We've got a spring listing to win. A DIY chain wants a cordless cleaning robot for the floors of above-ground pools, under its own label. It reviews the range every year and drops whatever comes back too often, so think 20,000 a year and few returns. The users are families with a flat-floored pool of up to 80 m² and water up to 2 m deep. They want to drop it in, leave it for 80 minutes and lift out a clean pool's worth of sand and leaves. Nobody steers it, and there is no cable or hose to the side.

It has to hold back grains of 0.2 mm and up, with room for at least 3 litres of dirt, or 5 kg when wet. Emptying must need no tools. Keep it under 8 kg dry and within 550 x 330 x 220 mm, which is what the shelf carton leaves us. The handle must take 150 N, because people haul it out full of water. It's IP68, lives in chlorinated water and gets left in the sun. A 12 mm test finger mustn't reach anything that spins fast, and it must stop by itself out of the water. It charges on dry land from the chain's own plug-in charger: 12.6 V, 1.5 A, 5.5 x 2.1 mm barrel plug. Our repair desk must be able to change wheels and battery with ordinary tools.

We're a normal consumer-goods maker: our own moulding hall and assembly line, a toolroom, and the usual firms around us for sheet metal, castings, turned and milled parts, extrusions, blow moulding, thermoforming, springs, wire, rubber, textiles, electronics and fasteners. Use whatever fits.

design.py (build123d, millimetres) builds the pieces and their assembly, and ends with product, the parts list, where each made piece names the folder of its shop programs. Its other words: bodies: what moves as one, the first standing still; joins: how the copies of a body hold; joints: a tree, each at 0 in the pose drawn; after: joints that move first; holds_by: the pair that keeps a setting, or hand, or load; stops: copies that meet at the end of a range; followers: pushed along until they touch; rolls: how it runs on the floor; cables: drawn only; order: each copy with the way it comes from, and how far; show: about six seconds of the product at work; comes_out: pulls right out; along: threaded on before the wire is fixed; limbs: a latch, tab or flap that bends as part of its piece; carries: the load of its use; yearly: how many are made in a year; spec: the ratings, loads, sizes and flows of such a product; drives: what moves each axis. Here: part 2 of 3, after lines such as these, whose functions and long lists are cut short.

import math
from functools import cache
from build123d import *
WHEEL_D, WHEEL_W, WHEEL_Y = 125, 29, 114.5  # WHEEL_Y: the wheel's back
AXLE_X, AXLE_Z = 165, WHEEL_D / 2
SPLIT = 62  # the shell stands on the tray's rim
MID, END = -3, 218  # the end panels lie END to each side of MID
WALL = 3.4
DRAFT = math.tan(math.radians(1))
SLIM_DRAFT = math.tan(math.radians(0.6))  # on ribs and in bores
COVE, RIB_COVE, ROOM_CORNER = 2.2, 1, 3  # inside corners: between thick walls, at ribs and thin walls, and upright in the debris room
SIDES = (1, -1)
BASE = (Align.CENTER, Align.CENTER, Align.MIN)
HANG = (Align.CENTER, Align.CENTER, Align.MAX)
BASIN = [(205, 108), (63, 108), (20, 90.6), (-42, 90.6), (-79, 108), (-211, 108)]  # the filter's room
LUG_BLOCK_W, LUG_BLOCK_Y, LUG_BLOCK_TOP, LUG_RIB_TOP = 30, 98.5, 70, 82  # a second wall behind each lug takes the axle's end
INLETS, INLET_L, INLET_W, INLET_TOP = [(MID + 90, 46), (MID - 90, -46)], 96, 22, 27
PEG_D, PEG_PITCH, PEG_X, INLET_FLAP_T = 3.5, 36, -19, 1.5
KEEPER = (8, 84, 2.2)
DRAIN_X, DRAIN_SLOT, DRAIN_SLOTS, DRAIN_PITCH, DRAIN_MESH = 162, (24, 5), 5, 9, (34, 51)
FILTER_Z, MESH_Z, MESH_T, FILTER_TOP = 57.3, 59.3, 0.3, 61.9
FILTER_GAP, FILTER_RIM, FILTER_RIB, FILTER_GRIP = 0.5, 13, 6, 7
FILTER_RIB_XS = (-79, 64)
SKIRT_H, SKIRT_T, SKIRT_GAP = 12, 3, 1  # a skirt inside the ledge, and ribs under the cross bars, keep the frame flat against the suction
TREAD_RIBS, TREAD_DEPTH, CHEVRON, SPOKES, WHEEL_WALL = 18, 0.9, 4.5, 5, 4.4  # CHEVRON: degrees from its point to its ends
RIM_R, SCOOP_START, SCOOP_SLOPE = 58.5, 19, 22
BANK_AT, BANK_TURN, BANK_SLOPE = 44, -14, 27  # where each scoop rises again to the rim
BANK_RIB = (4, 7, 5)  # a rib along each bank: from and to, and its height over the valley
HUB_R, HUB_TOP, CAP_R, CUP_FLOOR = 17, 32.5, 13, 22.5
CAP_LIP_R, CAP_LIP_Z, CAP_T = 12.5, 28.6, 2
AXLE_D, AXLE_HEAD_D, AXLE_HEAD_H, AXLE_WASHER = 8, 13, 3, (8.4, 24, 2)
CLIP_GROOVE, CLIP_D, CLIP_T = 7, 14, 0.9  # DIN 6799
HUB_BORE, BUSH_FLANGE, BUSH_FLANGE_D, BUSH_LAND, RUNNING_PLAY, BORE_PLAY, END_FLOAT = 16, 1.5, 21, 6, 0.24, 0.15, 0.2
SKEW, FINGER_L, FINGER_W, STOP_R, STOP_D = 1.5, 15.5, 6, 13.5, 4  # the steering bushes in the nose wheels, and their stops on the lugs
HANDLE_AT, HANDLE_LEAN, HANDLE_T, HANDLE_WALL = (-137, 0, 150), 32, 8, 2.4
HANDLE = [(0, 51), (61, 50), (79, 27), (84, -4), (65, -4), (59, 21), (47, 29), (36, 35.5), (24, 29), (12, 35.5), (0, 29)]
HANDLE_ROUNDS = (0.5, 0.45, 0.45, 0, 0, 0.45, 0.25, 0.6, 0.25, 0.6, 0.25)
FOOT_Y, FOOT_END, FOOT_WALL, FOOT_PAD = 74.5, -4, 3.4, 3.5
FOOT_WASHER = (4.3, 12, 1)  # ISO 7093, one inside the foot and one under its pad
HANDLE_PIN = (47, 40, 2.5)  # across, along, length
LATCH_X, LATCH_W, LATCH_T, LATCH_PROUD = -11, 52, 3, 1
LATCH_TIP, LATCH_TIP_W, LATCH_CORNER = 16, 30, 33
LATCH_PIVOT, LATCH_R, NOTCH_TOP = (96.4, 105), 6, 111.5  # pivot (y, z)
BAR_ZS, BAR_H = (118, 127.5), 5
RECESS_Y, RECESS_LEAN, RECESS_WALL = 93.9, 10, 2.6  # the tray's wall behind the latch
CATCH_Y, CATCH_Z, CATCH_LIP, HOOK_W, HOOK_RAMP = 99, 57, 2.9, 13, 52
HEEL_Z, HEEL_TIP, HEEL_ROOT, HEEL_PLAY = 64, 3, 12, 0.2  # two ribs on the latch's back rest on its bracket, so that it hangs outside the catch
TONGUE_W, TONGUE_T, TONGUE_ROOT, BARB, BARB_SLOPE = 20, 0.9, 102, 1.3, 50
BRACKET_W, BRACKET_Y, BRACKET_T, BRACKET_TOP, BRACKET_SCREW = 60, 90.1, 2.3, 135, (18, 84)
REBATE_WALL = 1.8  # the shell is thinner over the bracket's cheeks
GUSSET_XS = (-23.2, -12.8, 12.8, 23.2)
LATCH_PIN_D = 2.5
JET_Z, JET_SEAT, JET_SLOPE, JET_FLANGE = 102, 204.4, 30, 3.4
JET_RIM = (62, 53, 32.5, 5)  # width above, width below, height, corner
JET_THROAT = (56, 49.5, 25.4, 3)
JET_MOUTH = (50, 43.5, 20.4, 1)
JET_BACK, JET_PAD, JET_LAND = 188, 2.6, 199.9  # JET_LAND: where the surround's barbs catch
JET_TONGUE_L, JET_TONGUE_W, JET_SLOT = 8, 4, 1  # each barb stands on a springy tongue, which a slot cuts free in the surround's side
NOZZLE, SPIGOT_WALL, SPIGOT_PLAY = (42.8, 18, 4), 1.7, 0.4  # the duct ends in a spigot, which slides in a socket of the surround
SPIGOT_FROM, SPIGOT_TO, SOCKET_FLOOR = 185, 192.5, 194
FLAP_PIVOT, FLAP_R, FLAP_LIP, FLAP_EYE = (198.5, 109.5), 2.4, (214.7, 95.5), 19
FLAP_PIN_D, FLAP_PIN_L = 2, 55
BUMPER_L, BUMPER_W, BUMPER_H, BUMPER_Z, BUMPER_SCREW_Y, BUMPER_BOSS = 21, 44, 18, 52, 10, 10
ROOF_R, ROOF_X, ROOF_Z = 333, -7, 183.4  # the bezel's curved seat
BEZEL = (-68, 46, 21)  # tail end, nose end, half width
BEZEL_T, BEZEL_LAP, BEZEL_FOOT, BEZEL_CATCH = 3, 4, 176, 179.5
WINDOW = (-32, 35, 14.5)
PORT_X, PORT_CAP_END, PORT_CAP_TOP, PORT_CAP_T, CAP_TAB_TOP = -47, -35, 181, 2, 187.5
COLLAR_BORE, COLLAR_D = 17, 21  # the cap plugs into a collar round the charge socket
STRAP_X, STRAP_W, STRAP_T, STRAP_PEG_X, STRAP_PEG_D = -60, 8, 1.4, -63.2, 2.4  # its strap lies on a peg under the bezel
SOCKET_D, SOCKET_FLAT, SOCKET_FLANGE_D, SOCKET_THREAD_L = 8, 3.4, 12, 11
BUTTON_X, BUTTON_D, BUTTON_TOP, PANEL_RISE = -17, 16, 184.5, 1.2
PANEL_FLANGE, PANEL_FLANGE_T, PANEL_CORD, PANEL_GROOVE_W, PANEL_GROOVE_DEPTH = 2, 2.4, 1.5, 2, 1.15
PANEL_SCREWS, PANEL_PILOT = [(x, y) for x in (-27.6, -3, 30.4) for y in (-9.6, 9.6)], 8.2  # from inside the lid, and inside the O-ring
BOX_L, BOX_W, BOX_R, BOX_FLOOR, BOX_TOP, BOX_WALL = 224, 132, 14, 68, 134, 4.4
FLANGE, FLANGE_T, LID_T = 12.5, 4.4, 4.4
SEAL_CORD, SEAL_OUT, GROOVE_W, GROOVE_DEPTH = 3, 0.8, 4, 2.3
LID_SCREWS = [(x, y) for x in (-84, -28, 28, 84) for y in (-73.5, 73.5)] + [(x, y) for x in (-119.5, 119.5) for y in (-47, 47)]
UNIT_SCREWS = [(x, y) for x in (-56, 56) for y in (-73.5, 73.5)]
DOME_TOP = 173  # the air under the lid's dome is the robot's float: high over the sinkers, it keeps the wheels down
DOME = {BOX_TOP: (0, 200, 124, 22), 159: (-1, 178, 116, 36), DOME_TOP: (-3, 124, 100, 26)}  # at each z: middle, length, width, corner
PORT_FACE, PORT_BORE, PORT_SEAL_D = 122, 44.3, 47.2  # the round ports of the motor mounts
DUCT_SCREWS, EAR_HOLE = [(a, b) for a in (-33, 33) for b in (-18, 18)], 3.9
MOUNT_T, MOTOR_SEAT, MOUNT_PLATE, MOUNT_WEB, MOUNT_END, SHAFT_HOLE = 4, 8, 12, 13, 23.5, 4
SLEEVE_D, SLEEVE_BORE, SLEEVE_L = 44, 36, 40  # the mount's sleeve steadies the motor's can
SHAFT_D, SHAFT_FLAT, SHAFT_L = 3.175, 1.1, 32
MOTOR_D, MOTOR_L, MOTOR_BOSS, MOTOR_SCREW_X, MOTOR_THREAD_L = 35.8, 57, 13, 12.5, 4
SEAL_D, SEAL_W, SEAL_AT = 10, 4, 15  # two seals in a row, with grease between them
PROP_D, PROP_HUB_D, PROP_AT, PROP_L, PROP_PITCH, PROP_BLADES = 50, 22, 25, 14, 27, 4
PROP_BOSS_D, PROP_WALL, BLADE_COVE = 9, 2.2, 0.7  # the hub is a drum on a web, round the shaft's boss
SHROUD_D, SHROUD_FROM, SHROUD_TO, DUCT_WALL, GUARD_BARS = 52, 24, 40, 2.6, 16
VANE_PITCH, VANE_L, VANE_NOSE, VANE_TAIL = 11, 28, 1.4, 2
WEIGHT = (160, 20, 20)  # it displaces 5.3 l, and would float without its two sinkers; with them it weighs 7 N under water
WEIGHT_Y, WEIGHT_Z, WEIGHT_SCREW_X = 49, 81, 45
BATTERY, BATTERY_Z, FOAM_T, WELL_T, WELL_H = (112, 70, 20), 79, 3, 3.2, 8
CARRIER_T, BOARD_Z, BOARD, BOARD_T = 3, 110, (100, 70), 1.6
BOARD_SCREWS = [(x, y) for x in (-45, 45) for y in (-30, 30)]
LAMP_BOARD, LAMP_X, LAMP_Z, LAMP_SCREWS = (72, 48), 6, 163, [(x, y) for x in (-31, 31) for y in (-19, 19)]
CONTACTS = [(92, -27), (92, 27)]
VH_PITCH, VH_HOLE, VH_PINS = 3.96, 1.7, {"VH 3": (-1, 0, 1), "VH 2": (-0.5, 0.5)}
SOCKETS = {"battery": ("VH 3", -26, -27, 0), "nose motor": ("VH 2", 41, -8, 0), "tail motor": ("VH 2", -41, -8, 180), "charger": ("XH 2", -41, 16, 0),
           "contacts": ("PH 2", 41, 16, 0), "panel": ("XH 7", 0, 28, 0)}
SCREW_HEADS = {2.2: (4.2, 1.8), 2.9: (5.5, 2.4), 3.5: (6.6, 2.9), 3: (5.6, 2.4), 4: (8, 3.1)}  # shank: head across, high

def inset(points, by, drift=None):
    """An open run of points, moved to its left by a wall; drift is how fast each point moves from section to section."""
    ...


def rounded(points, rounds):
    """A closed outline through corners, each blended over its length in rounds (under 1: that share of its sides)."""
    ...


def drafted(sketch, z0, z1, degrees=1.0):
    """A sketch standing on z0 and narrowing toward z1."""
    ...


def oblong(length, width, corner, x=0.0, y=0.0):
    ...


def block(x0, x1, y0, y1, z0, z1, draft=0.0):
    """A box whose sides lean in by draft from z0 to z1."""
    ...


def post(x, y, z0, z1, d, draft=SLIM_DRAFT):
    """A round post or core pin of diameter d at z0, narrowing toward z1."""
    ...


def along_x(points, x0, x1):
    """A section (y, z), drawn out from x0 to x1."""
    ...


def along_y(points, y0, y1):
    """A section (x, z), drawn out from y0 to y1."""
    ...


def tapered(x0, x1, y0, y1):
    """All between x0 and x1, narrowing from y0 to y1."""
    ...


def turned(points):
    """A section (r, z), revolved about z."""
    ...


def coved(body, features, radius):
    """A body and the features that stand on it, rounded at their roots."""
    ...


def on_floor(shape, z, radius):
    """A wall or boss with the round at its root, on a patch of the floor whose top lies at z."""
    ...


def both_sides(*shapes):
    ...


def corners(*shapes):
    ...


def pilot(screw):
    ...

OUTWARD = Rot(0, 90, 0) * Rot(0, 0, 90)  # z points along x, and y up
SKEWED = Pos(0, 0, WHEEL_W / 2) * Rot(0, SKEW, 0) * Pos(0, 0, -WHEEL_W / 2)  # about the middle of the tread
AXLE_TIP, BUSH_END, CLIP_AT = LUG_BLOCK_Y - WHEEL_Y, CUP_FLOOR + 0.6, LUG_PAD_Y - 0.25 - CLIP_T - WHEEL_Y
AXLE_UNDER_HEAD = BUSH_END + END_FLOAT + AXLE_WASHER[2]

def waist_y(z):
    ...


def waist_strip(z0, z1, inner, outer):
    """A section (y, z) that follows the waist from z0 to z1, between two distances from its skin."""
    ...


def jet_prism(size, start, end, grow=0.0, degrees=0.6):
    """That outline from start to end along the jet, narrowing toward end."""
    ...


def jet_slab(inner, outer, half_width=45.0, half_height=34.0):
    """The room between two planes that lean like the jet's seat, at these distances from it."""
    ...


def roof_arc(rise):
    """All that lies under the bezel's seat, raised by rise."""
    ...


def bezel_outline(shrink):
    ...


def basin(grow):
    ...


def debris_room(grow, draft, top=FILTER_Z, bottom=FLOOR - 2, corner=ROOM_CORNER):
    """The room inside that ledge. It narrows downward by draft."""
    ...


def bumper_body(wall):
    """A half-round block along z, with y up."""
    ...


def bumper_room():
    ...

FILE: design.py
def make_bumper():
    with BuildPart() as bumper:
        add(bumper_body(0))
        add(bumper_room(), mode=Mode.SUBTRACT)
        add([post(side * BUMPER_SCREW_Y, 0, 24, BUMPER_BOSS + 2.5, 6.4) for side in SIDES], mode=Mode.SUBTRACT)
        with Locations(*[(side * BUMPER_SCREW_Y, 0, BUMPER_BOSS) for side in SIDES]):
            Cylinder(1.6, 8, mode=Mode.SUBTRACT)
        with Locations(*[(side * 2.8, 0, BUMPER_L - 1.3) for side in SIDES]):
            Box(1.8, 22, 3, align=BASE, mode=Mode.SUBTRACT)  # grooves beside the middle rib
    return bumper.part


# ---- Filter
def filter_outline():
    with BuildSketch() as outline:
        add(basin(-FILTER_GAP))
        add(corners(oblong(LUG_BLOCK_W + 3, 40, 1, AXLE_X, LUG_BLOCK_Y - FILTER_GAP + 20).face()), mode=Mode.SUBTRACT)
    return outline.sketch


def make_mesh():
    with BuildPart() as mesh:
        extrude(basin(-FILTER_RIM + 1.5).moved(Pos(0, 0, MESH_Z)), MESH_T, dir=(0, 0, 1))
    return mesh.part


def make_drain_mesh():
    # Lifted by its handle, the robot hangs nose down and drains through it; running, it draws a twentieth of its water there
    with BuildPart() as mesh:
        extrude(oblong(*DRAIN_MESH, 3), MESH_T)
    return mesh.part


def make_filter_frame():
    opening, foot = basin(-FILTER_RIM - 2), FILTER_Z - SKIRT_H
    with BuildPart() as frame:
        add(drafted(filter_outline(), FILTER_Z, FILTER_TOP))
        add(debris_room(-SKIRT_GAP, DRAFT, bottom=foot, corner=COVE) - debris_room(-SKIRT_GAP - SKIRT_T, -DRAFT, bottom=foot, corner=COVE))
        fillet(frame.faces().filter_by(Plane.XY).group_by(Axis.Z)[1].sort_by(SortBy.AREA)[0].inner_wires()[0].edges(), SKIRT_GAP - 0.1)
        fillet(frame.faces().filter_by(Plane.XY).group_by(Axis.Z)[1].sort_by(SortBy.AREA)[-1].edges(), SKIRT_T / 2)
        add(drafted(opening, FILTER_TOP + 1, foot), mode=Mode.SUBTRACT)
        add([block(x - SKIRT_T / 2, x + SKIRT_T / 2, -110, 110, MESH_Z, foot, DRAFT) & debris_room(-SKIRT_GAP - 1, 0, MESH_Z) for x in FILTER_RIB_XS])
        add(block(BASIN[-1][0] + 5, BASIN[0][0] - 5, -FILTER_RIB / 2, FILTER_RIB / 2, MESH_Z + MESH_T, FILTER_TOP))
        add([block(x - FILTER_RIB / 2, x + FILTER_RIB / 2, -100, 100, MESH_Z + MESH_T, FILTER_TOP) for x in FILTER_RIB_XS])
        for a, b in (map(Vector, BASIN[1:3]), map(Vector, BASIN[3:5])):
            run = inset([a + (b - a) * share for share in (0.1, 0.9)], 1.5)
            add(both_sides(drafted(Face(Wire.make_polygon(run + inset(run, 2.4)[::-1])), FILTER_TOP, FILTER_TOP + FILTER_GRIP)))  # ridges along the waist, to lift it by
        add(make_mesh(), mode=Mode.SUBTRACT)
    return frame.part


# ---- Wheel
def spoke_scoops(wall):
    """The five hollows between the spokes: each falls from the hub along a steep wall, and rises again toward the rim."""
    end = math.radians(360 / SPOKES - 4)
    start, far = Vector(SCOOP_START, 0), Vector(RIM_R * math.cos(end), -RIM_R * math.sin(end))
    turn, face = math.degrees(math.atan2(far.X - start.X, -far.Y)), WHEEL_W - 0.6 - 1.1 * wall
    valley = face - (BANK_AT - SCOOP_START) * math.tan(math.radians(SCOOP_SLOPE))
    ramp = Pos(SCOOP_START, 0, face) * Rot(0, 0, turn) * Rot(0, SCOOP_SLOPE, 0) * block(-12, 70, -70, 20, 0, 40)
    bank = Pos(BANK_AT, 0, valley) * Rot(0, 0, BANK_TURN) * Rot(0, -BANK_SLOPE, 0) * block(-60, 40, -80, 30, 0, 60)
    scoop = ramp & bank & block(10, 80, -70, wall + 0.4, WHEEL_W + 4, 2, 2 * DRAFT) & post(0, 0, WHEEL_W + 4, 2, 2 * (RIM_R + wall + 0.2), DRAFT)
    if not wall:
        scoop = scoop.fillet(1.5, [edge for edge in scoop.edges() if edge.bounding_box().min.Z < face - 2])
        scoop -= Pos(BANK_AT, 0, valley) * Rot(0, 0, BANK_TURN) * block(*BANK_RIB[:2], -80, 30, -1, BANK_RIB[2], 5 * DRAFT)
    return round_wheel(scoop)


def round_wheel(shape, turn=0):
    return [Rot(0, 0, turn + 360 / SPOKES * i) * shape for i in range(SPOKES)]


def hub_bore(z):
    return HUB_BORE / 2 - SLIM_DRAFT * z


def bush_seat():
    r = hub_bore(0)
    return turned([(0, -1), (r + 0.4, -1), (r + 0.4, 0), (hub_bore(0.4), 0.4), (hub_bore(CUP_FLOOR), CUP_FLOOR), (0, CUP_FLOOR)])


@cache
def wheel_hollow():
    rim = WHEEL_D / 2 - TREAD_DEPTH - WHEEL_WALL
    window = turned([(CAP_LIP_R - 1, CUP_FLOOR - 4), (CAP_R + 0.4, CUP_FLOOR - 4), (CAP_R + 0.2, CAP_LIP_Z), (CAP_LIP_R - 0.8, CAP_LIP_Z)])
    with BuildPart() as hollow:
        add(turned([(0, -1), (rim + 0.2, -1), (rim - 0.2, WHEEL_W - 1 - WHEEL_WALL), (HUB_R - 0.6, WHEEL_W + 0.4 - WHEEL_WALL), (HUB_R - 0.8, CUP_FLOOR - 2.8), (0, CUP_FLOOR - 2.8)]))
        add(spoke_scoops(WHEEL_WALL), mode=Mode.SUBTRACT)
        add(Rot(0, 0, -25) * turned([(0, 0), (HUB_BORE / 2 + 2.9, 0), (HUB_BORE / 2 + 3.15, CUP_FLOOR), (0, CUP_FLOOR)]), mode=Mode.SUBTRACT)
        add(round_wheel(block(7, RIM_R + 1, -1.6, 1.6, WHEEL_W, 2, SLIM_DRAFT), -25), mode=Mode.SUBTRACT)  # ribs
        add(round_wheel(post(50, 0, WHEEL_W, 3, 10.4) - post(50, 0, 2, WHEEL_W, 6.8), -45), mode=Mode.SUBTRACT)  # round pockets
        add(bush_seat())
        add(round_wheel(window & block(5, 20, -2.7, 2.7, 10, 35, SLIM_DRAFT), 11))  # under the lips that hold the cap
    return hollow.part


def make_wheel():
    r, middle = WHEEL_D / 2, WHEEL_W / 2
    def drum(r):
        return turned([(0, 0), (r - 0.8, 0), (r - 0.3, 0.6), (r, middle), (r - 0.3, WHEEL_W - 1.6), (r - 0.8, WHEEL_W - 1), (HUB_R, WHEEL_W + 0.5), (0, WHEEL_W + 0.5)])
    def chevron(way):
        section = Wire.make_polygon([(r - 1.6, -2.2), (r + 0.2, -0.25), (r + 0.2, 0.25), (r - 1.6, 2.2)])
        return Solid.make_loft([Pos(0, 0, z) * Rot(0, 0, lean * way * CHEVRON / 2) * section for z, lean in ((0.6, 1), (middle, -1), (WHEEL_W - 1.6, 1))], ruled=True) & drum(r - 0.05)
    chevrons = [chevron(way) for way in SIDES]
    lip = turned([(CAP_LIP_R, CAP_LIP_Z), (CAP_R + 1, CAP_LIP_Z), (CAP_R + 1, HUB_TOP - CAP_T + 0.5), (CAP_LIP_R + 0.2, HUB_TOP - CAP_T + 0.5)])
    with BuildPart() as wheel:
        add(drum(r - TREAD_DEPTH))
        add(turned([(r - 2, middle - 0.8), (r, middle - 0.6), (r, middle + 0.6), (r - 2, middle + 0.8)]))  # the rib that it rolls on
        add([Rot(0, 0, 360 / TREAD_RIBS * i) * chevrons[i % 2] for i in range(TREAD_RIBS)])
        add(spoke_scoops(0), mode=Mode.SUBTRACT)
        add(turned([(0, WHEEL_W - 2), (HUB_R + 0.3, WHEEL_W - 2), (HUB_R, HUB_TOP - 1.5), (HUB_R - 1.5, HUB_TOP), (0, HUB_TOP)]))
        add(post(0, 0, HUB_TOP + 1, CUP_FLOOR, 2 * CAP_R + 0.6), mode=Mode.SUBTRACT)
        add(round_wheel(lip & block(5, 20, -2.3, 2.3, 20, 35), 11))
        add(wheel_hollow(), mode=Mode.SUBTRACT)
    return wheel.part


def make_hub_cap():
    top, under, skirt = HUB_TOP + 0.5, HUB_TOP + 0.5 - CAP_T, CAP_LIP_R - 0.1
    with BuildPart() as cap:
        add(turned([(0, top), (CAP_R - 0.5, top), (CAP_R, top - 0.5), (CAP_R, under), (skirt, under), (skirt, CAP_LIP_Z - 0.05), (skirt + 0.5, CAP_LIP_Z - 0.35),
                    (skirt + 0.5, CAP_LIP_Z - 0.8), (skirt - 0.2, CAP_LIP_Z - 2.5), (skirt - 1.2, CAP_LIP_Z - 2.5), (skirt - 1.3, under), (0, under)]))
    return cap.part


def bush_body(play):
    """A flange behind the hub, and two lands that follow its bore with a waist between them."""
    def land(z):
        return hub_bore(z) - play / 2, z
    waist, second = HUB_BORE / 2 - 1.4, CUP_FLOOR - BUSH_LAND
    return turned([(0, -3), (BUSH_FLANGE_D / 2, -3), (BUSH_FLANGE_D / 2, 0), land(0), land(BUSH_LAND), (waist, BUSH_LAND + 1), (waist, second - 1), land(second),
                   land(CUP_FLOOR - 0.3), (waist, CUP_FLOOR + 1.2), (0, CUP_FLOOR + 1.2)])


def bush_bore():
    """Its play on the axle is least at the outer end, and grows by the draft toward the flange."""
    outer = (AXLE_D + BORE_PLAY) / 2
    inner = outer + SLIM_DRAFT * (BUSH_END + BUSH_FLANGE - 0.8)
    return turned([(0, -BUSH_FLANGE), (inner + 0.4, -BUSH_FLANGE), (inner, 0.4 - BUSH_FLANGE), (outer, BUSH_END - 0.4), (outer + 0.4, BUSH_END), (0, BUSH_END)])


def make_bush():
    # It is pressed into a tail wheel up to its flange
    with BuildPart() as bush:
        add(bush_body(-0.08))
        add(block(-20, 20, -20, 20, -BUSH_FLANGE, BUSH_END), mode=Mode.INTERSECT)
        add(bush_bore(), mode=Mode.SUBTRACT)
    return bush.part


def make_steering_bush():
    # A nose wheel runs on its skewed outside, and drags it round the thinner axle until its finger meets a stop. Each reversal turns it half a turn and so
    # reverses the skew: the robot bends the same way on both runs, at a radius of 330 / tan 1.5 = 12.6 m, and its runs fan out by 23 degrees in 5 m
    with BuildPart() as bush:
        add(SKEWED * bush_body(RUNNING_PLAY))
        add(block(0, FINGER_L, -FINGER_W / 2, FINGER_W / 2, -BUSH_FLANGE, -0.4))
        add(block(-20, 20, -20, 20, -BUSH_FLANGE, BUSH_END), mode=Mode.INTERSECT)
        add(bush_bore(), mode=Mode.SUBTRACT)
    return bush.part


def axle_profile():
    r, top = AXLE_D / 2, AXLE_UNDER_HEAD + AXLE_HEAD_H
    return [(0, AXLE_TIP), (r - 0.6, AXLE_TIP), (r, AXLE_TIP + 0.8), (r, AXLE_UNDER_HEAD - 0.2), (r + 0.2, AXLE_UNDER_HEAD), (AXLE_HEAD_D / 2 - 0.3, AXLE_UNDER_HEAD),
            (AXLE_HEAD_D / 2, AXLE_UNDER_HEAD + 0.3), (AXLE_HEAD_D / 2, top - 0.5), (AXLE_HEAD_D / 2 - 0.5, top), (0, top)]


def make_axle():
    # A headed pin that lies at its full diameter in both walls of its lug, with an E-clip between them
    with BuildPart() as axle:
        add(turned(axle_profile()))
        add(Pos(0, 0, CLIP_AT - 0.025) * ring(CLIP_GROOVE, AXLE_D + 1, CLIP_T + 0.05), mode=Mode.SUBTRACT)
    return axle.part


# ---- Handle
def handle_body(wall):
    half = [Vector(p) for p in HANDLE]
    ring = half[::-1] + [Vector(-p.X, p.Y) for p in half[1:-1]]
    rounds = HANDLE_ROUNDS[::-1] + HANDLE_ROUNDS[1:-1]
    wires = []
    for z, crown in ((-wall / 4, 0), (3.2, 0.3), (5.6, 1.1), (7.2, 2.5), (HANDLE_T, 4.6)):
        run = inset([ring[-1], *ring, ring[0]], wall + crown * (1 - wall / 8))[1:-1]
        run = [Vector(p.X, FOOT_END + (FOOT_WALL if wall else 0) + DRAFT * z) if old.Y == FOOT_END else p for p, old in zip(run, ring)]
        wires.append(Pos(0, 0, z * (1 - wall / HANDLE_T)) * rounded(run, rounds))
    return Solid.make_loft(wires)


def handle_holes():
    feet = [Pos(x, FOOT_END) * Rot(-90, 0, 0) for x in (-FOOT_Y, FOOT_Y)]
    slot = post(0, 0, FOOT_WALL - 0.02, FOOT_WALL + FOOT_WASHER[2] + 0.15, FOOT_WASHER[1] + 0.3, 0)
    return [post(-HANDLE_PIN[0], HANDLE_PIN[1], 0, 5.5, 3), *(foot * hole for foot in feet for hole in (post(0, 0, 0, 14, 4.4, 0), slot))]


def make_handle_half():
    # Two like halves are welded together round two M4 lock nuts, whose wide washers bridge the seam
    nut_seat, inside = FOOT_END + FOOT_WALL + FOOT_WASHER[2], handle_body(HANDLE_WALL / 2)
    pin_x, pin_y, pin_l = HANDLE_PIN
    with BuildPart() as half:
        add(handle_body(0))
        add(handle_body(HANDLE_WALL), mode=Mode.SUBTRACT)
        for x in (-FOOT_Y, FOOT_Y):
            ribs = [block(x + side * 3.5, x + side * 5.4, nut_seat + 0.15, nut_seat + 6, 7, 0, SLIM_DRAFT) for side in SIDES]  # keep the nut from turning
            add([rib & inside for rib in (*ribs, block(x - 9, x + 9, nut_seat + 5.2, nut_seat + 6.9, 7, 0, SLIM_DRAFT))])
        add([block(side * pin_x - 1.1, side * pin_x + 1.1, 25, 55, 7, 0, SLIM_DRAFT) & inside for side in SIDES])  # ribs at the corners
        add([post(-pin_x, pin_y, 6.5, 0, 6), post(pin_x, pin_y, 6.5, 0, 3.6)])
        add(post(pin_x, pin_y, 0, -pin_l, 2.8))  # pin and socket place the halves
        add(handle_holes(), mode=Mode.SUBTRACT)
    return half.part


# ---- Latch, about the middle of its width, on the +y side
def latch_face(inward, z0, z1):
    heights = [z0 + (z1 - z0) * i / 8 for i in range(9)]
    return [Vector((waist_y(z) if z > 55 else waist_y(55) - (55 - z) ** 2 / 500) + LATCH_PROUD - inward, z) for z in heights]


def latch_hooks():
    # Two stiff hooks carry the tray, and ribs under them swing a hanging latch past the catch as the shell comes down.
    # The barb of a springy tongue between them keeps the latch shut, up to about 20 N at its tip
    back, under, top = TONGUE_ROOT + 1, CATCH_Z - 0.3, CATCH_Z - 0.05
    inner = CATCH_Y - CATCH_LIP - 0.15
    tip, crest = inner - 2.8, inner - BARB / math.tan(math.radians(BARB_SLOPE))
    hook = [(back, under), (inner - 1.2, under), (tip, under - 0.6), (tip, under - 2.4), (back, under - 3)]
    ramp = [(back, under - 1), (tip, under - 1), (tip, under - 2.4), (back, under - 2.4 - (back - tip) * math.tan(math.radians(HOOK_RAMP)))]
    tongue = [(back, top), (inner, top), (crest, top + BARB), (crest - 0.4, top + BARB), (tip + 0.3, top + 0.4), (tip + 0.3, top - TONGUE_T + 0.05), (back, top - TONGUE_T - 0.05)]
    heel = [(back, HEEL_Z + HEEL_ROOT), (BRACKET_Y + HEEL_PLAY, HEEL_Z + HEEL_TIP), (BRACKET_Y + HEEL_PLAY, HEEL_Z), (back, HEEL_Z - 0.2)]
    outer = LATCH_W / 2 - 1
    spans = [(tongue, -TONGUE_W / 2, TONGUE_W / 2), *((hook, side * outer, side * (outer - HOOK_W)) for side in SIDES),
             *((ramp, side * x, side * (x - 1.8)) for side in SIDES for x in (outer, outer - HOOK_W + 1.8)),
             *((heel, side * outer, side * (outer - 1.8)) for side in SIDES)]
    return [along_x(section, -LATCH_W, LATCH_W) & tapered(x0, x1, back + 1, RECESS_Y - 5) for section, x0, x1 in spans]


def latch_pin(d, half):
    return Solid.make_cylinder(d / 2, 2 * half, Plane((-half, *LATCH_PIVOT), z_dir=(1, 0, 0)))


def make_latch():
    half, pivot = LATCH_W / 2, Vector(LATCH_PIVOT)
    def section(outer, inner):
        a, b = latch_face(outer, LATCH_TIP - 1, pivot.Y + 0.7), latch_face(inner, LATCH_TIP - 1, pivot.Y + 0.7)
        return Wire([Edge.make_spline(a), Edge.make_line(a[-1], b[-1]), Edge.make_spline(b[::-1]), Edge.make_line(b[0], a[0])])
    def outline(points):
        return along_y(points, 85, 112)
    def chevron(size):
        run = [Vector(-size, 33 + size / 5), Vector(-size * 0.5, 35 - size * 0.8), Vector(size * 0.5, 35 - size * 0.8), Vector(size, 33 + size / 5)]
        return outline(run + inset(run, 1.8)[::-1])
    with BuildPart() as latch:
        add(along_x(section(0, LATCH_T), -half, half))
        add(latch_pin(2 * LATCH_R, half) & block(-half, half, pivot.X - 1, 110, pivot.Y, 115))
        add(latch_pin(2 * (LATCH_R - LATCH_T), half) + block(-half, half, 85, pivot.X, pivot.Y - 2.5, pivot.Y + 2.5), mode=Mode.SUBTRACT)
        for side in SIDES:  # the knuckles
            add((latch_pin(2 * LATCH_R - 0.6, half) + block(-half, half, pivot.X, pivot.X + 4, pivot.Y - LATCH_R + 0.3, pivot.Y)) & tapered(side * half, side * (half - 3.7), 103, 85))
        add(latch_pin(LATCH_PIN_D + 0.3, half + 1), mode=Mode.SUBTRACT)
        add(outline([(-half - 1, 115), (-half - 1, LATCH_CORNER + 1.6), (-LATCH_TIP_W / 2, LATCH_TIP), (LATCH_TIP_W / 2, LATCH_TIP), (half + 1, LATCH_CORNER + 1.6), (half + 1, 115)]), mode=Mode.INTERSECT)
        add(outline([(-19.5, 60), (0, 39), (19.5, 60)]) & along_x(section(-1, 0.5), -half, half), mode=Mode.SUBTRACT)  # sunk arrow
        add([chevron(size) & along_x(section(-0.7, 1), -half, half) for size in (10, 15, 20)])  # grip ribs
        add(latch_hooks())
    return latch.part


def bar_grooves():
    """They hollow the bracket's bars from behind, between its gussets."""
    return [along_x([(89, z - 0.8), (waist_y(z) - 2, z - 0.65), (waist_y(z) - 2, z + 0.65), (89, z + 0.8)], x0 + 1.3, x1 - 1.3)
            for z in BAR_ZS for x0, x1 in zip(GUSSET_XS, GUSSET_XS[1:])]


def make_bracket():
    # It carries the latch's pin and closes its notch
    half, shelf, skin = BRACKET_W / 2, NOTCH_TOP + 0.4, -WALL - 0.65
    back, foot, (screw_x, screw_y) = BRACKET_Y - BRACKET_T, SPLIT + 0.1, BRACKET_SCREW
    def plate(y0, y1, z, thick):
        """A level plate under z, thinning from y0 to y1."""
        lean = SLIM_DRAFT * abs(y1 - y0) / 2
        return along_x([(y0, z + lean), (y1, z - lean), (y1, z - thick + lean), (y0, z - thick - lean)], -half, half)
    front = waist_y(shelf) + skin - 1
    with BuildPart() as bracket:
        add(block(-half, half, back, BRACKET_Y, foot, shelf + 1))
        add(along_x([(back, shelf - 0.05), (front, shelf + 0.1), (front, shelf + BRACKET_T + 0.1), (back, shelf + BRACKET_T - 0.05)], -half, half))
        add(along_x(waist_strip(shelf + 0.1, BRACKET_TOP, skin - BRACKET_T, skin), -half, half))
        edge = [(waist_y(z) - REBATE_WALL - 0.35, z) for z in (foot + 0.15, 75, 88, 100, NOTCH_TOP - 0.4)]
        cheek = along_x([(back, foot), *edge, (front + 0.9, NOTCH_TOP - 0.3), (front + 0.7, shelf + 1), (back, shelf + 1)], -half, half)
        add([cheek & tapered(x0, x1, back, 105) for x0, x1 in ((-half - 1, -LATCH_W / 2 - 0.25), (LATCH_W / 2 + 0.25, half + 1))])
        add(tapered(-half, half, back - 1, 105), mode=Mode.INTERSECT)
        root, tip = waist_y(BRACKET_TOP) + skin - 1, screw_y - 5
        add(plate(root, tip, BRACKET_TOP - 0.01, BRACKET_T) & tapered(-screw_x - 6.6, screw_x + 6.6, root, tip))
        fillet(bracket.edges().filter_by(lambda edge: edge.length > half and edge.center().Z < BRACKET_TOP - 1 and edge.is_interior), RIB_COVE)
        for z in BAR_ZS:
            bar = Rot(-90, 0, 0) * block(0.1 - LATCH_W / 2, LATCH_W / 2 - 0.1, 0.1 - BAR_H / 2 - z, BAR_H / 2 - 0.1 - z, 90, 105, SLIM_DRAFT)
            add(bar & along_x(waist_strip(z - BAR_H, z + BAR_H, skin - 1, 0.3), -half, half))
        add(bar_grooves(), mode=Mode.SUBTRACT)
        gusset = along_x([(back + 0.3, shelf + 1), *((waist_y(z) + skin - 1, z) for z in (shelf + 1, 124, BRACKET_TOP - 1)), (tip + 1, BRACKET_TOP - 1), (tip + 1, BRACKET_TOP - 4)], -half, half)
        add([gusset & tapered(x - 1, x + 1, front, tip) for x in GUSSET_XS])
        with Locations(*[(side * screw_x, screw_y, BRACKET_TOP) for side in SIDES]):
            Cylinder(1.6, 6, mode=Mode.SUBTRACT)
        add(latch_pin(LATCH_PIN_D - 0.05, half + 1), mode=Mode.SUBTRACT)
    return bracket.part


# ---- Jet surround and flap, from MID toward the nose
def flap_pin(d, half):
    return Solid.make_cylinder(d / 2, 2 * half, Plane((FLAP_PIVOT[0], -half, FLAP_PIVOT[1]), z_dir=(0, 1, 0)))

def nozzle_outline(grow):
    return oblong(NOZZLE[0] + 2 * grow, NOZZLE[1] + 2 * grow, NOZZLE[2] + grow)


def jet_socket():
    wall = SPIGOT_WALL + SPIGOT_PLAY
    rings = [(JET_BACK - 1, wall + 0.4), (JET_BACK, wall + 0.4), (JET_BACK + 1.2, wall), (SOCKET_FLOOR, wall - 0.06)]
    return Pos(0, 0, JET_Z) * OUTWARD * Solid.make_loft([Pos(0, 0, x) * nozzle_outline(grow).wire() for x, grow in rings], ruled=True)


def tongue_slot():
    tip, half = JET_LAND - 0.1, JET_TONGUE_W / 2
    root = tip - JET_TONGUE_L
    return block(root, tip + JET_SLOT, 20, 30, JET_Z - half - JET_SLOT, JET_Z + half + JET_SLOT) - block(root, tip, 20, 30, JET_Z - half, JET_Z + half)


def make_surround():
    side = (JET_THROAT[0] + JET_THROAT[1]) / 4 - 0.2
    with BuildPart() as surround:
        add(jet_prism(JET_RIM, 222, 190) & jet_slab(0, JET_FLANGE))
        fillet(surround.faces().sort_by(Axis((0, 0, 0), (1, 0, 0.58)))[-1].edges(), 1)
        add(jet_prism(JET_THROAT, 222, JET_BACK) & jet_slab(-30, 1))
        barb = Face(Wire.make_polygon([(JET_LAND - 0.1 - back, side + out, JET_Z - JET_TONGUE_W / 2) for back, out in ((0, -1), (0, 1.25), (1, 1.25), (5.5, -1))]))
        add(both_sides(Solid.extrude(barb, (0, 0, JET_TONGUE_W))))  # barbs
        add(both_sides(tongue_slot()), mode=Mode.SUBTRACT)
        add([jet_prism(JET_MOUTH, 222, SOCKET_FLOOR), jet_socket()], mode=Mode.SUBTRACT)
        add(flap_pin(FLAP_PIN_D - 0.05, 32), mode=Mode.SUBTRACT)
    return surround.part


def make_flap():
    pivot, lip = Vector(FLAP_PIVOT), Vector(FLAP_LIP)
    way = (lip - pivot).normalized()
    out = Vector(-way.Y, way.X)
    sill = JET_Z - JET_MOUTH[2] / 2 + 0.15
    section = [pivot + out * FLAP_R, lip, (lip.X - 2.2, sill), (lip.X - 4.4, sill), (lip.X - 2.8, lip.Y - 0.3),
               (pivot.X + 3.2, pivot.Y - FLAP_R + 0.05), (pivot.X, pivot.Y - FLAP_R)]
    with BuildPart() as flap:
        add(along_y([tuple(Vector(p))[:2] for p in section], -30, 30))
        add(flap_pin(2 * FLAP_R, 30))
        add([along_y([(lip.X - 0.6, lip.Y), (lip.X + 0.1, lip.Y - 0.8), (lip.X - 1.3, sill + 0.5), (lip.X - 2.2, sill + 0.5)], y - 0.8, y + 0.8) for y in range(-16, 17, 4)])  # ribs
        above, below, high, _ = JET_MOUTH
        add(along_x([(-below / 2 + 0.7, JET_Z - high / 2), (below / 2 - 0.7, JET_Z - high / 2), (above / 2 - 0.7, JET_Z + high / 2), (-above / 2 + 0.7, JET_Z + high / 2)], 190, 225), mode=Mode.INTERSECT)
        add(flap_pin(FLAP_PIN_D + 0.25, 32), mode=Mode.SUBTRACT)
        add(block(190, pivot.X, -FLAP_EYE, FLAP_EYE, pivot.Y - FLAP_PIN_D / 2 - 0.125, pivot.Y + FLAP_PIN_D / 2 + 0.125), mode=Mode.SUBTRACT)  # open behind, between its two eyes
    return flap.part


# ---- Roof bezel, control panel, button and port cap
def window_outline(shrink):
    tail, nose, half = WINDOW[0] + shrink, WINDOW[1] - shrink, WINDOW[2] - shrink
    with BuildSketch() as outline:
        with Locations(((tail + nose) / 2, 0)):
            RectangleRounded(nose - tail, 2 * half, max(3 - shrink, 0.8))
    return outline.sketch


def port_outline(shrink):
    half = WINDOW[2] - shrink
    with BuildSketch() as outline:
        with Locations((PORT_X, 0)):
            Circle(half)
            Rectangle(PORT_CAP_END - shrink - PORT_X, 2 * half, align=(Align.MIN, Align.CENTER))
        with Locations((PORT_CAP_END - shrink, 0)):
            Rectangle(10, 40, align=(Align.MIN, Align.CENTER), mode=Mode.SUBTRACT)
    return outline.sketch


def make_bezel():
    side = BEZEL[2] - BEZEL_LAP - 0.2
    with BuildPart() as bezel:
        add((drafted(bezel_outline(0), 175, 195) & roof_arc(BEZEL_T)) - roof_arc(0))
        fillet(bezel.faces().filter_by(GeomType.CYLINDER).sort_by(SortBy.AREA)[-2:].sort_by(Axis.Z)[-1].edges(), 1.5)
        add((drafted(bezel_outline(BEZEL_LAP + 0.15), 186, BEZEL_FOOT) - drafted(bezel_outline(BEZEL_LAP + 1.75), BEZEL_FOOT, 186)) & roof_arc(1))  # skirt
        fillet(bezel.edges(Select.NEW), RIB_COVE)
        add(both_sides(along_x([(side - 1, BEZEL_CATCH - 0.05), (side + 0.7, BEZEL_CATCH - 0.05), (side + 0.7, BEZEL_CATCH - 0.8), (side - 0.2, BEZEL_FOOT), (side - 1, BEZEL_FOOT)],
                               ROOF_X - 8, ROOF_X + 8)))  # barbs
        add([drafted(outline, 190, 174, 0.6) for outline in (window_outline(-0.2), port_outline(-0.2))], mode=Mode.SUBTRACT)
        add(block(WINDOW[1] - 1, WINDOW[1] + 4, -5, 5, 190, 177, SLIM_DRAFT), mode=Mode.SUBTRACT)  # the tip of the battery's outline
    return bezel.part


def panel_seal_line(grow):
    tail, nose, half = WINDOW
    return oblong(nose - tail + 2 * grow, 2 * (half + grow), 5 + grow, (tail + nose) / 2)


def make_panel():
    foot = DOME_TOP
    with BuildPart() as panel:
        add(drafted(window_outline(0.2), foot, 190) & roof_arc(PANEL_RISE))
        add(drafted(window_outline(-PANEL_FLANGE), foot, foot + PANEL_FLANGE_T))  # lies on the O-ring
        fillet(panel.edges(Select.NEW).group_by(Axis.Z)[-1], RIB_COVE)
        room = (drafted(oblong(WINDOW[1] - WINDOW[0] - 4.8, 2 * WINDOW[2] - 4.8, 1.6, (WINDOW[0] + WINDOW[1]) / 2), foot, 190) & roof_arc(PANEL_RISE - 2.4)).solid()
        add(room.fillet(1.2, room.faces().sort_by(Axis.Z)[-1].edges()), mode=Mode.SUBTRACT)
        add(post(BUTTON_X, 0, BUTTON_TOP - 1.5, foot + 1.2, BUTTON_D + 4.6))  # presses the button's flange
        add([block(x - 2.5, x + 2.5, y - math.copysign(2.5, y), math.copysign(WINDOW[2] - 1, y), 185, foot, SLIM_DRAFT) & roof_arc(0) for x, y in PANEL_SCREWS])
        add([post(x, y, foot, foot + PANEL_PILOT, pilot(2.2)) for x, y in PANEL_SCREWS], mode=Mode.SUBTRACT)
        add(post(BUTTON_X, 0, foot, BUTTON_TOP + 1, BUTTON_D + 0.6), mode=Mode.SUBTRACT)
        add(block(WINDOW[0] - 1, 2 * BUTTON_X - WINDOW[0] - 1, -20, 20, 180, 190) - roof_arc(PANEL_RISE - 0.5), mode=Mode.SUBTRACT)  # the key's field
    return panel.part


def make_button():
    # Its soft crown carries a stem down onto the key switch; 2 m of water press that with 0.7 N, a quarter of what it needs
    r, top = BUTTON_D / 2, BUTTON_TOP - DOME_TOP
    with BuildPart() as button:
        add(turned([(0, top), (r - 1, top), (r, top - 1), (r, 1.5), (r + 2.2, 1.5), (r + 2.2, 0), (r - 1.4, 0), (r - 1.4, top - 1.4), (2, top - 1.4), (1.8, -3.2), (0, -3.2)]))
    return button.part


def make_port_cap():
    # The socket is watertight by itself; the cap keeps the water off its contacts
    under, plug, tab = PORT_CAP_TOP - PORT_CAP_T, COLLAR_BORE / 2 + 0.2, PORT_CAP_END - 0.8
    front, back, end = STRAP_X + STRAP_T / 2, STRAP_X - STRAP_T / 2, STRAP_PEG_X - 2.6
    with BuildPart() as cap:
        add(drafted(port_outline(0.3), under, PORT_CAP_TOP))
        add(Pos(PORT_X, 0) * turned([(plug - 1.8, under), (plug, under), (plug, under - 2.4), (plug - 0.7, under - 3.4), (plug - 1.8, under - 3.4)]))  # plug
        add(along_y([(tab, under), (tab, CAP_TAB_TOP - 1), (tab - 1, CAP_TAB_TOP), (tab - 5.5, CAP_TAB_TOP), (tab - 5.5, CAP_TAB_TOP - 1.5), (tab - 2.6, CAP_TAB_TOP - 2),
                     (tab - 2.6, under)], -12, 12))  # finger tab
        add(along_y([(front, under), (back, under), (back, DOME_TOP + STRAP_T), (end, DOME_TOP + STRAP_T), (end, DOME_TOP), (front, DOME_TOP)], -STRAP_W / 2, STRAP_W / 2))
        add(post(STRAP_PEG_X, 0, DOME_TOP, DOME_TOP + STRAP_T, STRAP_PEG_D - 0.3, 0), mode=Mode.SUBTRACT)
    return cap.part


# ---- Sealed housing and lid, about MID
MOTOR_PLACE = Pos(PORT_FACE, 0, JET_Z) * OUTWARD


def box_outline(grow):
    return oblong(BOX_L + 2 * grow, BOX_W + 2 * grow, BOX_R + grow)


def each_end(*shapes):
    return [turn * shape for turn in (Rot(0, 0, 0), Rot(0, 0, 180)) for shape in shapes]


def weight_screws():
    return [(a * WEIGHT_SCREW_X, b * WEIGHT_Y) for a in SIDES for b in SIDES]


def housing_ports():
    """The ring and the screw bosses on one end wall, and their holes."""
    depth = PORT_FACE - BOX_L / 2 + 2.5
    ring = turned([(0, -depth), (PORT_SEAL_D / 2 + 2.7, -depth), (PORT_SEAL_D / 2 + 2.5, 0), (0, 0)])
    bore = turned([(0, 1), (PORT_SEAL_D / 2 + 0.5, 1), (PORT_SEAL_D / 2 + 0.5, 0), (PORT_SEAL_D / 2, -0.5), (PORT_SEAL_D / 2, -2.9), (PORT_BORE / 2 + 0.15, -2.9), (PORT_BORE / 2, -depth - 3), (0, -depth - 3)])
    bosses = [post(a, b, -depth, 0, 7.6) for a, b in DUCT_SCREWS]
    pilots = [post(a, b, 1, -10.8, pilot(3.5)) for a, b in DUCT_SCREWS]
    return [MOTOR_PLACE * s for s in (ring, *bosses)], [MOTOR_PLACE * s for s in (bore, *pilots)]


def battery_well(grow):
    return oblong(BATTERY[0] + 1.4 + 2 * grow, BATTERY[1] + 1.4 + 2 * grow, 2 + grow)


def make_housing():
    inside, under = BOX_FLOOR + BOX_WALL, BOX_TOP - FLANGE_T
    bosses, holes = housing_ports()
    with BuildPart() as housing:
        add(drafted(box_outline(0), BOX_TOP, BOX_FLOOR))
        fillet(housing.edges().group_by(Axis.Z)[0], 5)
        add(drafted(box_outline(FLANGE), BOX_TOP, under))
        fillet(housing.edges(Select.NEW).group_by(Axis.Z)[0], COVE)
        add([post(x, y, under, BOX_TOP - 13, 7.6) for x, y in LID_SCREWS] + each_end(*bosses))
        for x, y in LID_SCREWS[1:8:2]:  # ribs tie the bosses to the long walls
            rib = [(BOX_W / 2 - 3, under), (y, under), (y, BOX_TOP - 12), (BOX_W / 2 - 1, inside + 2), (BOX_W / 2 - 3, inside + 2)]
            add(both_sides(along_x(rib, x - 2, x + 2) & block(x - 1.7, x + 1.7, 50, 90, under, inside, SLIM_DRAFT)))
        room = drafted(box_outline(-BOX_WALL), BOX_TOP, inside)
        add(room.fillet(1.8, room.edges().group_by(Axis.Z)[0]), mode=Mode.SUBTRACT)
        well = drafted(battery_well(WELL_T), inside - 1, BATTERY_Z + WELL_H, 0.6) - drafted(battery_well(0), BATTERY_Z + WELL_H, inside - 1, 0.6)
        add(on_floor(well, inside, WELL_T / 2))  # places the battery, and keeps a weep from it
        rib = on_floor(block(-1.1, 1.1, 4 - BOX_W / 2, BOX_W / 2 - 4, inside - 1, BATTERY_Z, SLIM_DRAFT), inside, RIB_COVE)
        add([Pos(x, 0) * (rib & block(-5, 5, 3 - BOX_W / 2, BOX_W / 2 - 3, inside - 0.5, BATTERY_Z)) for x in (-75, -WEIGHT_SCREW_X, -15, 15, WEIGHT_SCREW_X, 75)])  # floor ribs
        add([post(x, y, inside, WEIGHT_Z, 7.8) for x, y in weight_screws()])
        add([post(x, y, WEIGHT_Z + 1, inside - 1.7, pilot(3.5)) for x, y in weight_screws()], mode=Mode.SUBTRACT)
        add([post(x, y, BOX_TOP + 1, BOX_TOP - 10.5, pilot(3.5)) for x, y in LID_SCREWS] + each_end(*holes), mode=Mode.SUBTRACT)
        add([post(x, y, BOX_TOP, under, 3.9) for x, y in UNIT_SCREWS] + [post(x, y, inside, BOX_FLOOR, 3.3) for x, y in CONTACTS], mode=Mode.SUBTRACT)
        extrude(Pos(0, 0, BOX_TOP) * (box_outline(SEAL_OUT + GROOVE_W / 2) - box_outline(SEAL_OUT - GROOVE_W / 2)), -GROOVE_DEPTH, mode=Mode.SUBTRACT)
    return housing.part


def dome(wall):
    """Its sections, less a wall that is measured square to each slope."""
    (foot, _), (knee, _), (top, _) = DOME.items()
    rings = []
    for (middle, length, width, corner), z, along, across in zip(DOME.values(), (foot, knee - 0.65 * wall, top - wall), (1.09, 0.8, 0.25), (1.01, 0.9, 0.58)):
        rings.append(Pos(0, 0, z) * oblong(length - 2 * along * wall, width - 2 * across * wall, corner - 0.6 * wall, middle).wire())
    body = Solid.make_loft(rings, ruled=True)
    return body.fillet(COVE + LID_T - wall, [edge for edge in body.edges().filter_by(Plane.XY) if edge.center().Z > foot + 1])


def make_lid():
    top, ceiling, collar = DOME_TOP, DOME_TOP - LID_T, PORT_CAP_TOP - PORT_CAP_T
    roof = Pos(-MID, 0)  # what the roof's window places
    lamp_screws = [(LAMP_X - MID + x, y) for x, y in LAMP_SCREWS]
    socket_hole = post(PORT_X, 0, ceiling, top, SOCKET_D + 0.3) & block(PORT_X - 6, PORT_X + SOCKET_FLAT + 0.15, -6, 6, ceiling, top, SLIM_DRAFT)
    rim = drafted(window_outline(-PANEL_FLANGE - 1.8), top, top + 1.2) - drafted(window_outline(-PANEL_FLANGE - 0.2), top + 1.2, top)
    with BuildPart() as lid:
        add(drafted(box_outline(FLANGE), BOX_TOP, BOX_TOP + LID_T))
        add(drafted(box_outline(-BOX_WALL - 0.3), BOX_TOP, BOX_TOP - 3))  # spigot
        add(dome(0))
        fillet(lid.edges(Select.NEW).group_by(Axis.Z)[-1], COVE)
        add([dome(LID_T), drafted(box_outline(-BOX_WALL - 2.7), BOX_TOP - 3, BOX_TOP)], mode=Mode.SUBTRACT)
        add(roof * (post(PORT_X, 0, top, collar, COLLAR_D) - post(PORT_X, 0, collar, top, COLLAR_BORE)))
        add([post(x, y, ceiling, LAMP_Z + BOARD_T, 6.2) for x, y in lamp_screws])
        fillet([edge for edge in lid.edges().filter_by(GeomType.CIRCLE) if edge.is_closed and edge.is_interior], RIB_COVE)
        add(roof * post(STRAP_PEG_X, 0, top - 1, BEZEL_FOOT - 0.2, STRAP_PEG_D))
        add(roof * (rim & block(WINDOW[0] + 2, 50, -30, 30, top, top + 2)))  # places the control panel
        extrude(roof * Pos(0, 0, top) * (panel_seal_line(PANEL_GROOVE_W / 2) - panel_seal_line(-PANEL_GROOVE_W / 2)), -PANEL_GROOVE_DEPTH, mode=Mode.SUBTRACT)
        add([post(x, y, LAMP_Z, top - 1.4, 2.45) for x, y in lamp_screws], mode=Mode.SUBTRACT)
        add([post(x, y, BOX_TOP, BOX_TOP + LID_T, 3.9) for x, y in LID_SCREWS + UNIT_SCREWS], mode=Mode.SUBTRACT)
        add([roof * hole for hole in (socket_hole, post(BUTTON_X, 0, ceiling, top, 7), drafted(oblong(30, 11, 2, 15), ceiling, top),
                                      *(post(x, y, ceiling, top, 2.6) for x, y in PANEL_SCREWS))], mode=Mode.SUBTRACT)
    return lid.part


def make_lid_seal():
    with BuildPart() as seal:
        with BuildSketch(Plane.XZ):
            with Locations((BOX_L / 2 + SEAL_OUT, 0)):
                Circle(SEAL_CORD / 2)
        sweep(path=box_outline(SEAL_OUT).wire())
    return seal.part


def make_weight():
    with BuildPart() as weight:
        Box(*WEIGHT, align=BASE)
        with Locations((-WEIGHT_SCREW_X, 0), (WEIGHT_SCREW_X, 0)):
            Cylinder(2.25, WEIGHT[2], align=BASE, mode=Mode.SUBTRACT)
    return weight.part


def make_carrier():
    """Bridges the weights, holds the battery down and carries the main board."""
    foot = WEIGHT_Z + WEIGHT[2]
    length, width = 2 * WEIGHT_SCREW_X + 16, 2 * WEIGHT_Y + 14
    with BuildPart() as carrier:
        add(drafted(oblong(length, width, 6), foot, foot + CARRIER_T))
        add([block(x - 0.8, x + 0.8, -WEIGHT_Y, WEIGHT_Y, foot + 1, foot + CARRIER_T + 3) for x in (-30, 0, 30)])
        add([post(x, y, foot + 1, BOARD_Z, 6.2) for x, y in BOARD_SCREWS])
        add([post(x, y, BOARD_Z + 1, foot - 1, pilot(2.9)) for x, y in BOARD_SCREWS], mode=Mode.SUBTRACT)
        add([post(x, y, foot + 3, foot - 1, 3.9) for x, y in weight_screws()], mode=Mode.SUBTRACT)
    return carrier.part


def make_battery_pad():
    with BuildPart() as pad:
        extrude(oblong(90, 56, 4), FOAM_T)
    return pad.part


def board_blank(size, screws, pins=()):
    with BuildPart() as board:
        with BuildSketch():
            RectangleRounded(*size, 2)
            with Locations(*screws):
                Circle(1.6, mode=Mode.SUBTRACT)
            for pin in pins:
                with Locations(pin):
                    Circle(VH_HOLE / 2, mode=Mode.SUBTRACT)
        extrude(amount=BOARD_T)
    return board.part


def make_main_board():
    return board_blank(BOARD, BOARD_SCREWS, [(x + pin * VH_PITCH, y) for kind, x, y, _ in SOCKETS.values() for pin in VH_PINS.get(kind, ())])


def make_lamp_board():
    return board_blank(LAMP_BOARD, LAMP_SCREWS)


# ---- Pump, along z from the port's face
def eared(radius):
    """A round flange with four screw ears."""
    with BuildSketch() as flange:
        Circle(radius)
        for a, b in DUCT_SCREWS[:2]:
            SlotCenterToCenter(2 * math.hypot(a, b), 10, rotation=math.degrees(math.atan2(b, a)))
        with Locations(*DUCT_SCREWS):
            Circle(EAR_HOLE / 2, mode=Mode.SUBTRACT)
    return flange.sketch


def make_motor_mount():
    r, can, boss, shaft, seal = SLEEVE_D / 2, SLEEVE_BORE / 2, MOTOR_BOSS / 2 + 0.1, SHAFT_HOLE / 2, SEAL_D / 2
    tip, mouth = r - SLIM_DRAFT * (SLEEVE_L - 1.5), can + SLIM_DRAFT * (SLEEVE_L + MOTOR_SEAT)
    with BuildPart() as mount:
        extrude(eared(26), MOUNT_T)
        add(turned([(0, -SLEEVE_L), (tip - 0.6, -SLEEVE_L), (tip, 1.5 - SLEEVE_L), (r, 0), (r, MOUNT_T), (r - 0.15, MOUNT_PLATE - 2), (r - 2, MOUNT_PLATE),
                    (8.8, MOUNT_PLATE), (8.7, SEAL_AT), (8, SEAL_AT + 1), (7.8, MOUNT_END), (0, MOUNT_END)]))
        add(turned([(0, -SLEEVE_L), (mouth + 0.5, -SLEEVE_L), (mouth, 0.5 - SLEEVE_L), (can, MOTOR_SEAT), (boss, MOTOR_SEAT), (boss - 0.06, MOUNT_WEB), (shaft, MOUNT_WEB),
                    (shaft, SEAL_AT), (seal, SEAL_AT), (seal, MOUNT_END - 0.5), (seal + 0.3, MOUNT_END), (0, MOUNT_END)]), mode=Mode.SUBTRACT)
        with Locations((-MOTOR_SCREW_X, 0, MOUNT_PLATE), (MOTOR_SCREW_X, 0, MOUNT_PLATE)):
            Hole(1.6, 5)
    return mount.part


def helicoid(start, span):
    """A band of the propeller's screw surface, from start over span degrees at the hub's back."""
    arc = [Vector(40, 0).rotate(Axis.Z, start + span * i / 4) for i in range(5)]
    root = [Vector(4, 0).rotate(Axis.Z, a) for a in (start + span, start)]
    return Solid.extrude_linear_with_rotation(Face(Wire.make_polygon(arc[::4] + root)), (0, 0, 0), (0, 0, PROP_L), 360 * PROP_L / PROP_PITCH)


BLADE_SPAN, BLADE_PLAN = 20, [(5, 33), (PROP_D / 2, 30), (PROP_D / 2, 102), (5, 99)]  # degrees; corners as (radius, angle)


def blade_plan():
    root_a, tip_a, tip_b, root_b = (Vector(r, 0).rotate(Axis.Z, angle) for r, angle in BLADE_PLAN)
    with BuildSketch() as plan:
        with BuildLine():
            Polyline(tip_b, root_b, root_a, tip_a)
            RadiusArc(tip_a, tip_b, -PROP_D / 2)
        make_face()
        fillet([v for v in plan.vertices() if Vector(v).length > PROP_D / 4], 5)
    return plan.sketch


def make_propeller():
    # The wide hub keeps the water from running back at the blades' roots
    seat, hollow = PROP_L - 5, PROP_HUB_D - 2 * PROP_WALL
    with BuildPart() as propeller:
        blade = helicoid(0, BLADE_SPAN) & drafted(blade_plan(), 0, PROP_L, 0)
        add(coved(post(0, 0, 0, PROP_L, PROP_HUB_D), [Rot(0, 0, 360 / PROP_BLADES * i) * blade for i in range(PROP_BLADES)], BLADE_COVE))
        add(post(0, 0, 0, seat - PROP_WALL, hollow) - post(0, 0, seat - PROP_WALL, 0, PROP_BOSS_D), mode=Mode.SUBTRACT)
        add(post(0, 0, PROP_L, seat, hollow - 0.3), mode=Mode.SUBTRACT)  # room for the nut
        fillet([edge for edge in propeller.edges().filter_by(GeomType.CIRCLE) if edge.is_closed and 0 < edge.center().Z < PROP_L - 1], RIB_COVE)
        add(post(0, 0, 0, PROP_L - 4, SHAFT_D + 0.22) & block(-3, SHAFT_FLAT + 0.11, -3, 3, 0, PROP_L, SLIM_DRAFT), mode=Mode.SUBTRACT)
    return propeller.part


def nozzle(wall):
    """From the round shroud to the spigot."""
    r, thin = SHROUD_D / 2 + wall, wall * SPIGOT_WALL / DUCT_WALL
    rings = [(SHROUD_FROM, oblong(2 * r + 0.4, 2 * r + 0.4, r + 0.19)), (SHROUD_TO, oblong(2 * r, 2 * r, r - 0.01)),
             (SPIGOT_FROM - PORT_FACE, nozzle_outline(thin + 0.08)), (SPIGOT_TO - PORT_FACE, nozzle_outline(thin))]
    return Solid.make_loft([Pos(0, 0, z) * outline.wire() for z, outline in rings], ruled=True)


def guard_cone():
    """Where the two halves of the duct's mould meet, inside the bars."""
    r = SHROUD_D / 2 + DUCT_WALL
    return turned([(0, MOUNT_T), (r + 1.3, MOUNT_T), (r + 0.2, SHROUD_FROM), (0, SHROUD_FROM)])


def make_duct():
    # Bars and vanes keep fingers from the propeller. The vanes begin close behind it, and take the swirl out as the nozzle narrows
    r, end = SHROUD_D / 2 + DUCT_WALL, SPIGOT_TO - PORT_FACE
    bar = along_y([(r - 1, MOUNT_T), (r + 4.2, MOUNT_T), (r + 2.6, SHROUD_FROM + 2), (r - 1, SHROUD_FROM + 8)], -3, 3) & block(0, 40, -1.5, 1.5, MOUNT_T, 40, SLIM_DRAFT)
    with BuildPart() as duct:
        extrude(Pos(0, 0, MOUNT_T) * eared(r + 4.5), 3)
        add([Rot(0, 0, 360 / GUARD_BARS * (i + 0.5)) * bar for i in range(GUARD_BARS)])
        add(guard_cone(), mode=Mode.SUBTRACT)
        add(nozzle(DUCT_WALL))
        add(nozzle(0), mode=Mode.SUBTRACT)
        add([along_y([(x - VANE_NOSE / 2, end - VANE_L), (x + VANE_NOSE / 2, end - VANE_L), (x + VANE_TAIL / 2, end), (x - VANE_TAIL / 2, end)], -30, 30) & nozzle(1)
             for x in (-VANE_PITCH, 0, VANE_PITCH)])
        fillet(duct.edges(Select.NEW).filter_by(lambda edge: edge.center().Z < end - 1), RIB_COVE)
    return duct.part


def make_inlet_flap():
    with BuildPart() as flap:
        with BuildSketch():
            with Locations(((PEG_X - 5 + INLET_W / 2 + 4) / 2, 0)):
                RectangleRounded(INLET_W / 2 + 9 - PEG_X, INLET_L + 8, 3)
            with Locations(*[(PEG_X, y) for y in (-PEG_PITCH, 0, PEG_PITCH)]):
                Circle(1.5, mode=Mode.SUBTRACT)
        extrude(amount=INLET_FLAP_T)
    return flap.part


def make_flap_keeper():
    # It is welded on the pegs, and holds down the edge of an inlet flap
    length, width, thick = KEEPER
    with BuildPart() as keeper:
        with BuildSketch():
            with Locations((PEG_X, 0)):
                RectangleRounded(length, width, 2)
                with GridLocations(0, PEG_PITCH, 1, 3):
                    Circle(PEG_D / 2, mode=Mode.SUBTRACT)
        extrude(amount=thick)
    return keeper.part


# ---- Bought parts
def pan_screw(d, length):
    across, high = SCREW_HEADS[d]
    point = 0.8 * d if d % 1 else 0.3
    with BuildPart() as screw:
        add(turned([(0, -length), (d / 10 if d % 1 else d / 2 - 0.3, -length), (d / 2, point - length), (d / 2, 0), (across / 2, 0), (across / 2, high / 2), (across / 3, high), (0, high)]))
        with Locations((0, 0, high)):
            Box(d, 0.25 * d, high, mode=Mode.SUBTRACT)
            Box(0.25 * d, d, high, mode=Mode.SUBTRACT)
    return screw.part


def hex_nut(d, flats, high, collar=0.0):
    with BuildPart() as nut:
        with BuildSketch():
            RegularPolygon(flats / 2, 6, major_radius=False)
        extrude(amount=high)
        Cylinder(flats / 2 - 0.2, high + collar, align=BASE)
        Cylinder(d / 2, high + collar, align=BASE, mode=Mode.SUBTRACT)
    return nut.part


def ring(bore, outside, high):
    with BuildPart() as part:
        Cylinder(outside / 2, high, align=BASE)
        Cylinder(bore / 2, high, align=BASE, mode=Mode.SUBTRACT)
    return part.part


def make_axle_clip():
    """An E-clip that is open toward +x."""
    with BuildPart() as clip:
        add(ring(CLIP_GROOVE, CLIP_D, CLIP_T))
        add(block(0, CLIP_D, -0.44 * CLIP_GROOVE, 0.44 * CLIP_GROOVE, 0, CLIP_T), mode=Mode.SUBTRACT)
    return clip.part


def dowel(d, length):
    with BuildPart() as pin:
        Cylinder(d / 2, length, align=BASE)
        chamfer(pin.edges().filter_by(GeomType.CIRCLE), 0.2)
    return pin.part


def make_o_ring():
    with BuildPart() as o_ring:
        Torus(23, 1)
    return o_ring.part


def make_motor():
    """A 555 can; its face lies on z = 0."""
    with BuildPart() as motor:
        Cylinder(MOTOR_D / 2, MOTOR_L - 7, align=HANG)
        fillet(motor.edges().group_by(Axis.Z)[-1], 0.9)
        Cylinder(MOTOR_D / 2 - 0.5, MOTOR_L, align=HANG)
        Cylinder(MOTOR_BOSS / 2, 4.5, align=BASE)
        with Locations((0, 0, -MOTOR_L)):
            Cylinder(MOTOR_BOSS / 2, 3, align=HANG)
            with Locations((-12, 0), (12, 0)):
                Box(0.4, 3.6, 6, align=HANG)  # terminals
        with Locations((0, 0, 4.5)):
            Cylinder(SHAFT_D / 2 + 0.02, MOTOR_L + 4.5, align=HANG, mode=Mode.SUBTRACT)
        with Locations((-MOTOR_SCREW_X, 0), (MOTOR_SCREW_X, 0)):
            Cylinder(1.5, MOTOR_THREAD_L, align=HANG, mode=Mode.SUBTRACT)
    return motor.part


def make_motor_shaft():
    flat, thread = PROP_AT - MOTOR_SEAT, PROP_AT - MOTOR_SEAT + PROP_L - 5.5
    with BuildPart() as shaft:
        add(turned([(0, 0.1 - MOTOR_L), (SHAFT_D / 2, 0.1 - MOTOR_L), (SHAFT_D / 2, thread), (1.5, thread), (1.5, SHAFT_L), (0, SHAFT_L)]))
        add(block(SHAFT_FLAT, 3, -3, 3, flat, SHAFT_L), mode=Mode.SUBTRACT)
    return shaft.part


def make_shaft_seal():
    r, lip = SEAL_D / 2 + 0.1, SHAFT_D / 2 - 0.2  # the rim is squeezed in its bore, the lip stretched over the shaft
    with BuildPart() as seal:
        add(turned([(lip + 0.4, 0), (r, 0), (r, SEAL_W), (r - 1, SEAL_W), (r - 1, 1.2), (lip + 1.3, 1.2), (lip + 1.3, SEAL_W - 0.5), (lip + 0.4, SEAL_W - 0.5), (lip, SEAL_W - 1), (lip, 1.2)]))
    return seal.part


def make_battery():
    """Six 18650 cells side by side in a sleeve, with the protection board along one end."""
    with BuildPart() as battery:
        Box(*BATTERY, align=BASE)
        fillet(battery.edges().filter_by(Axis.Y), 9)
    return battery.part
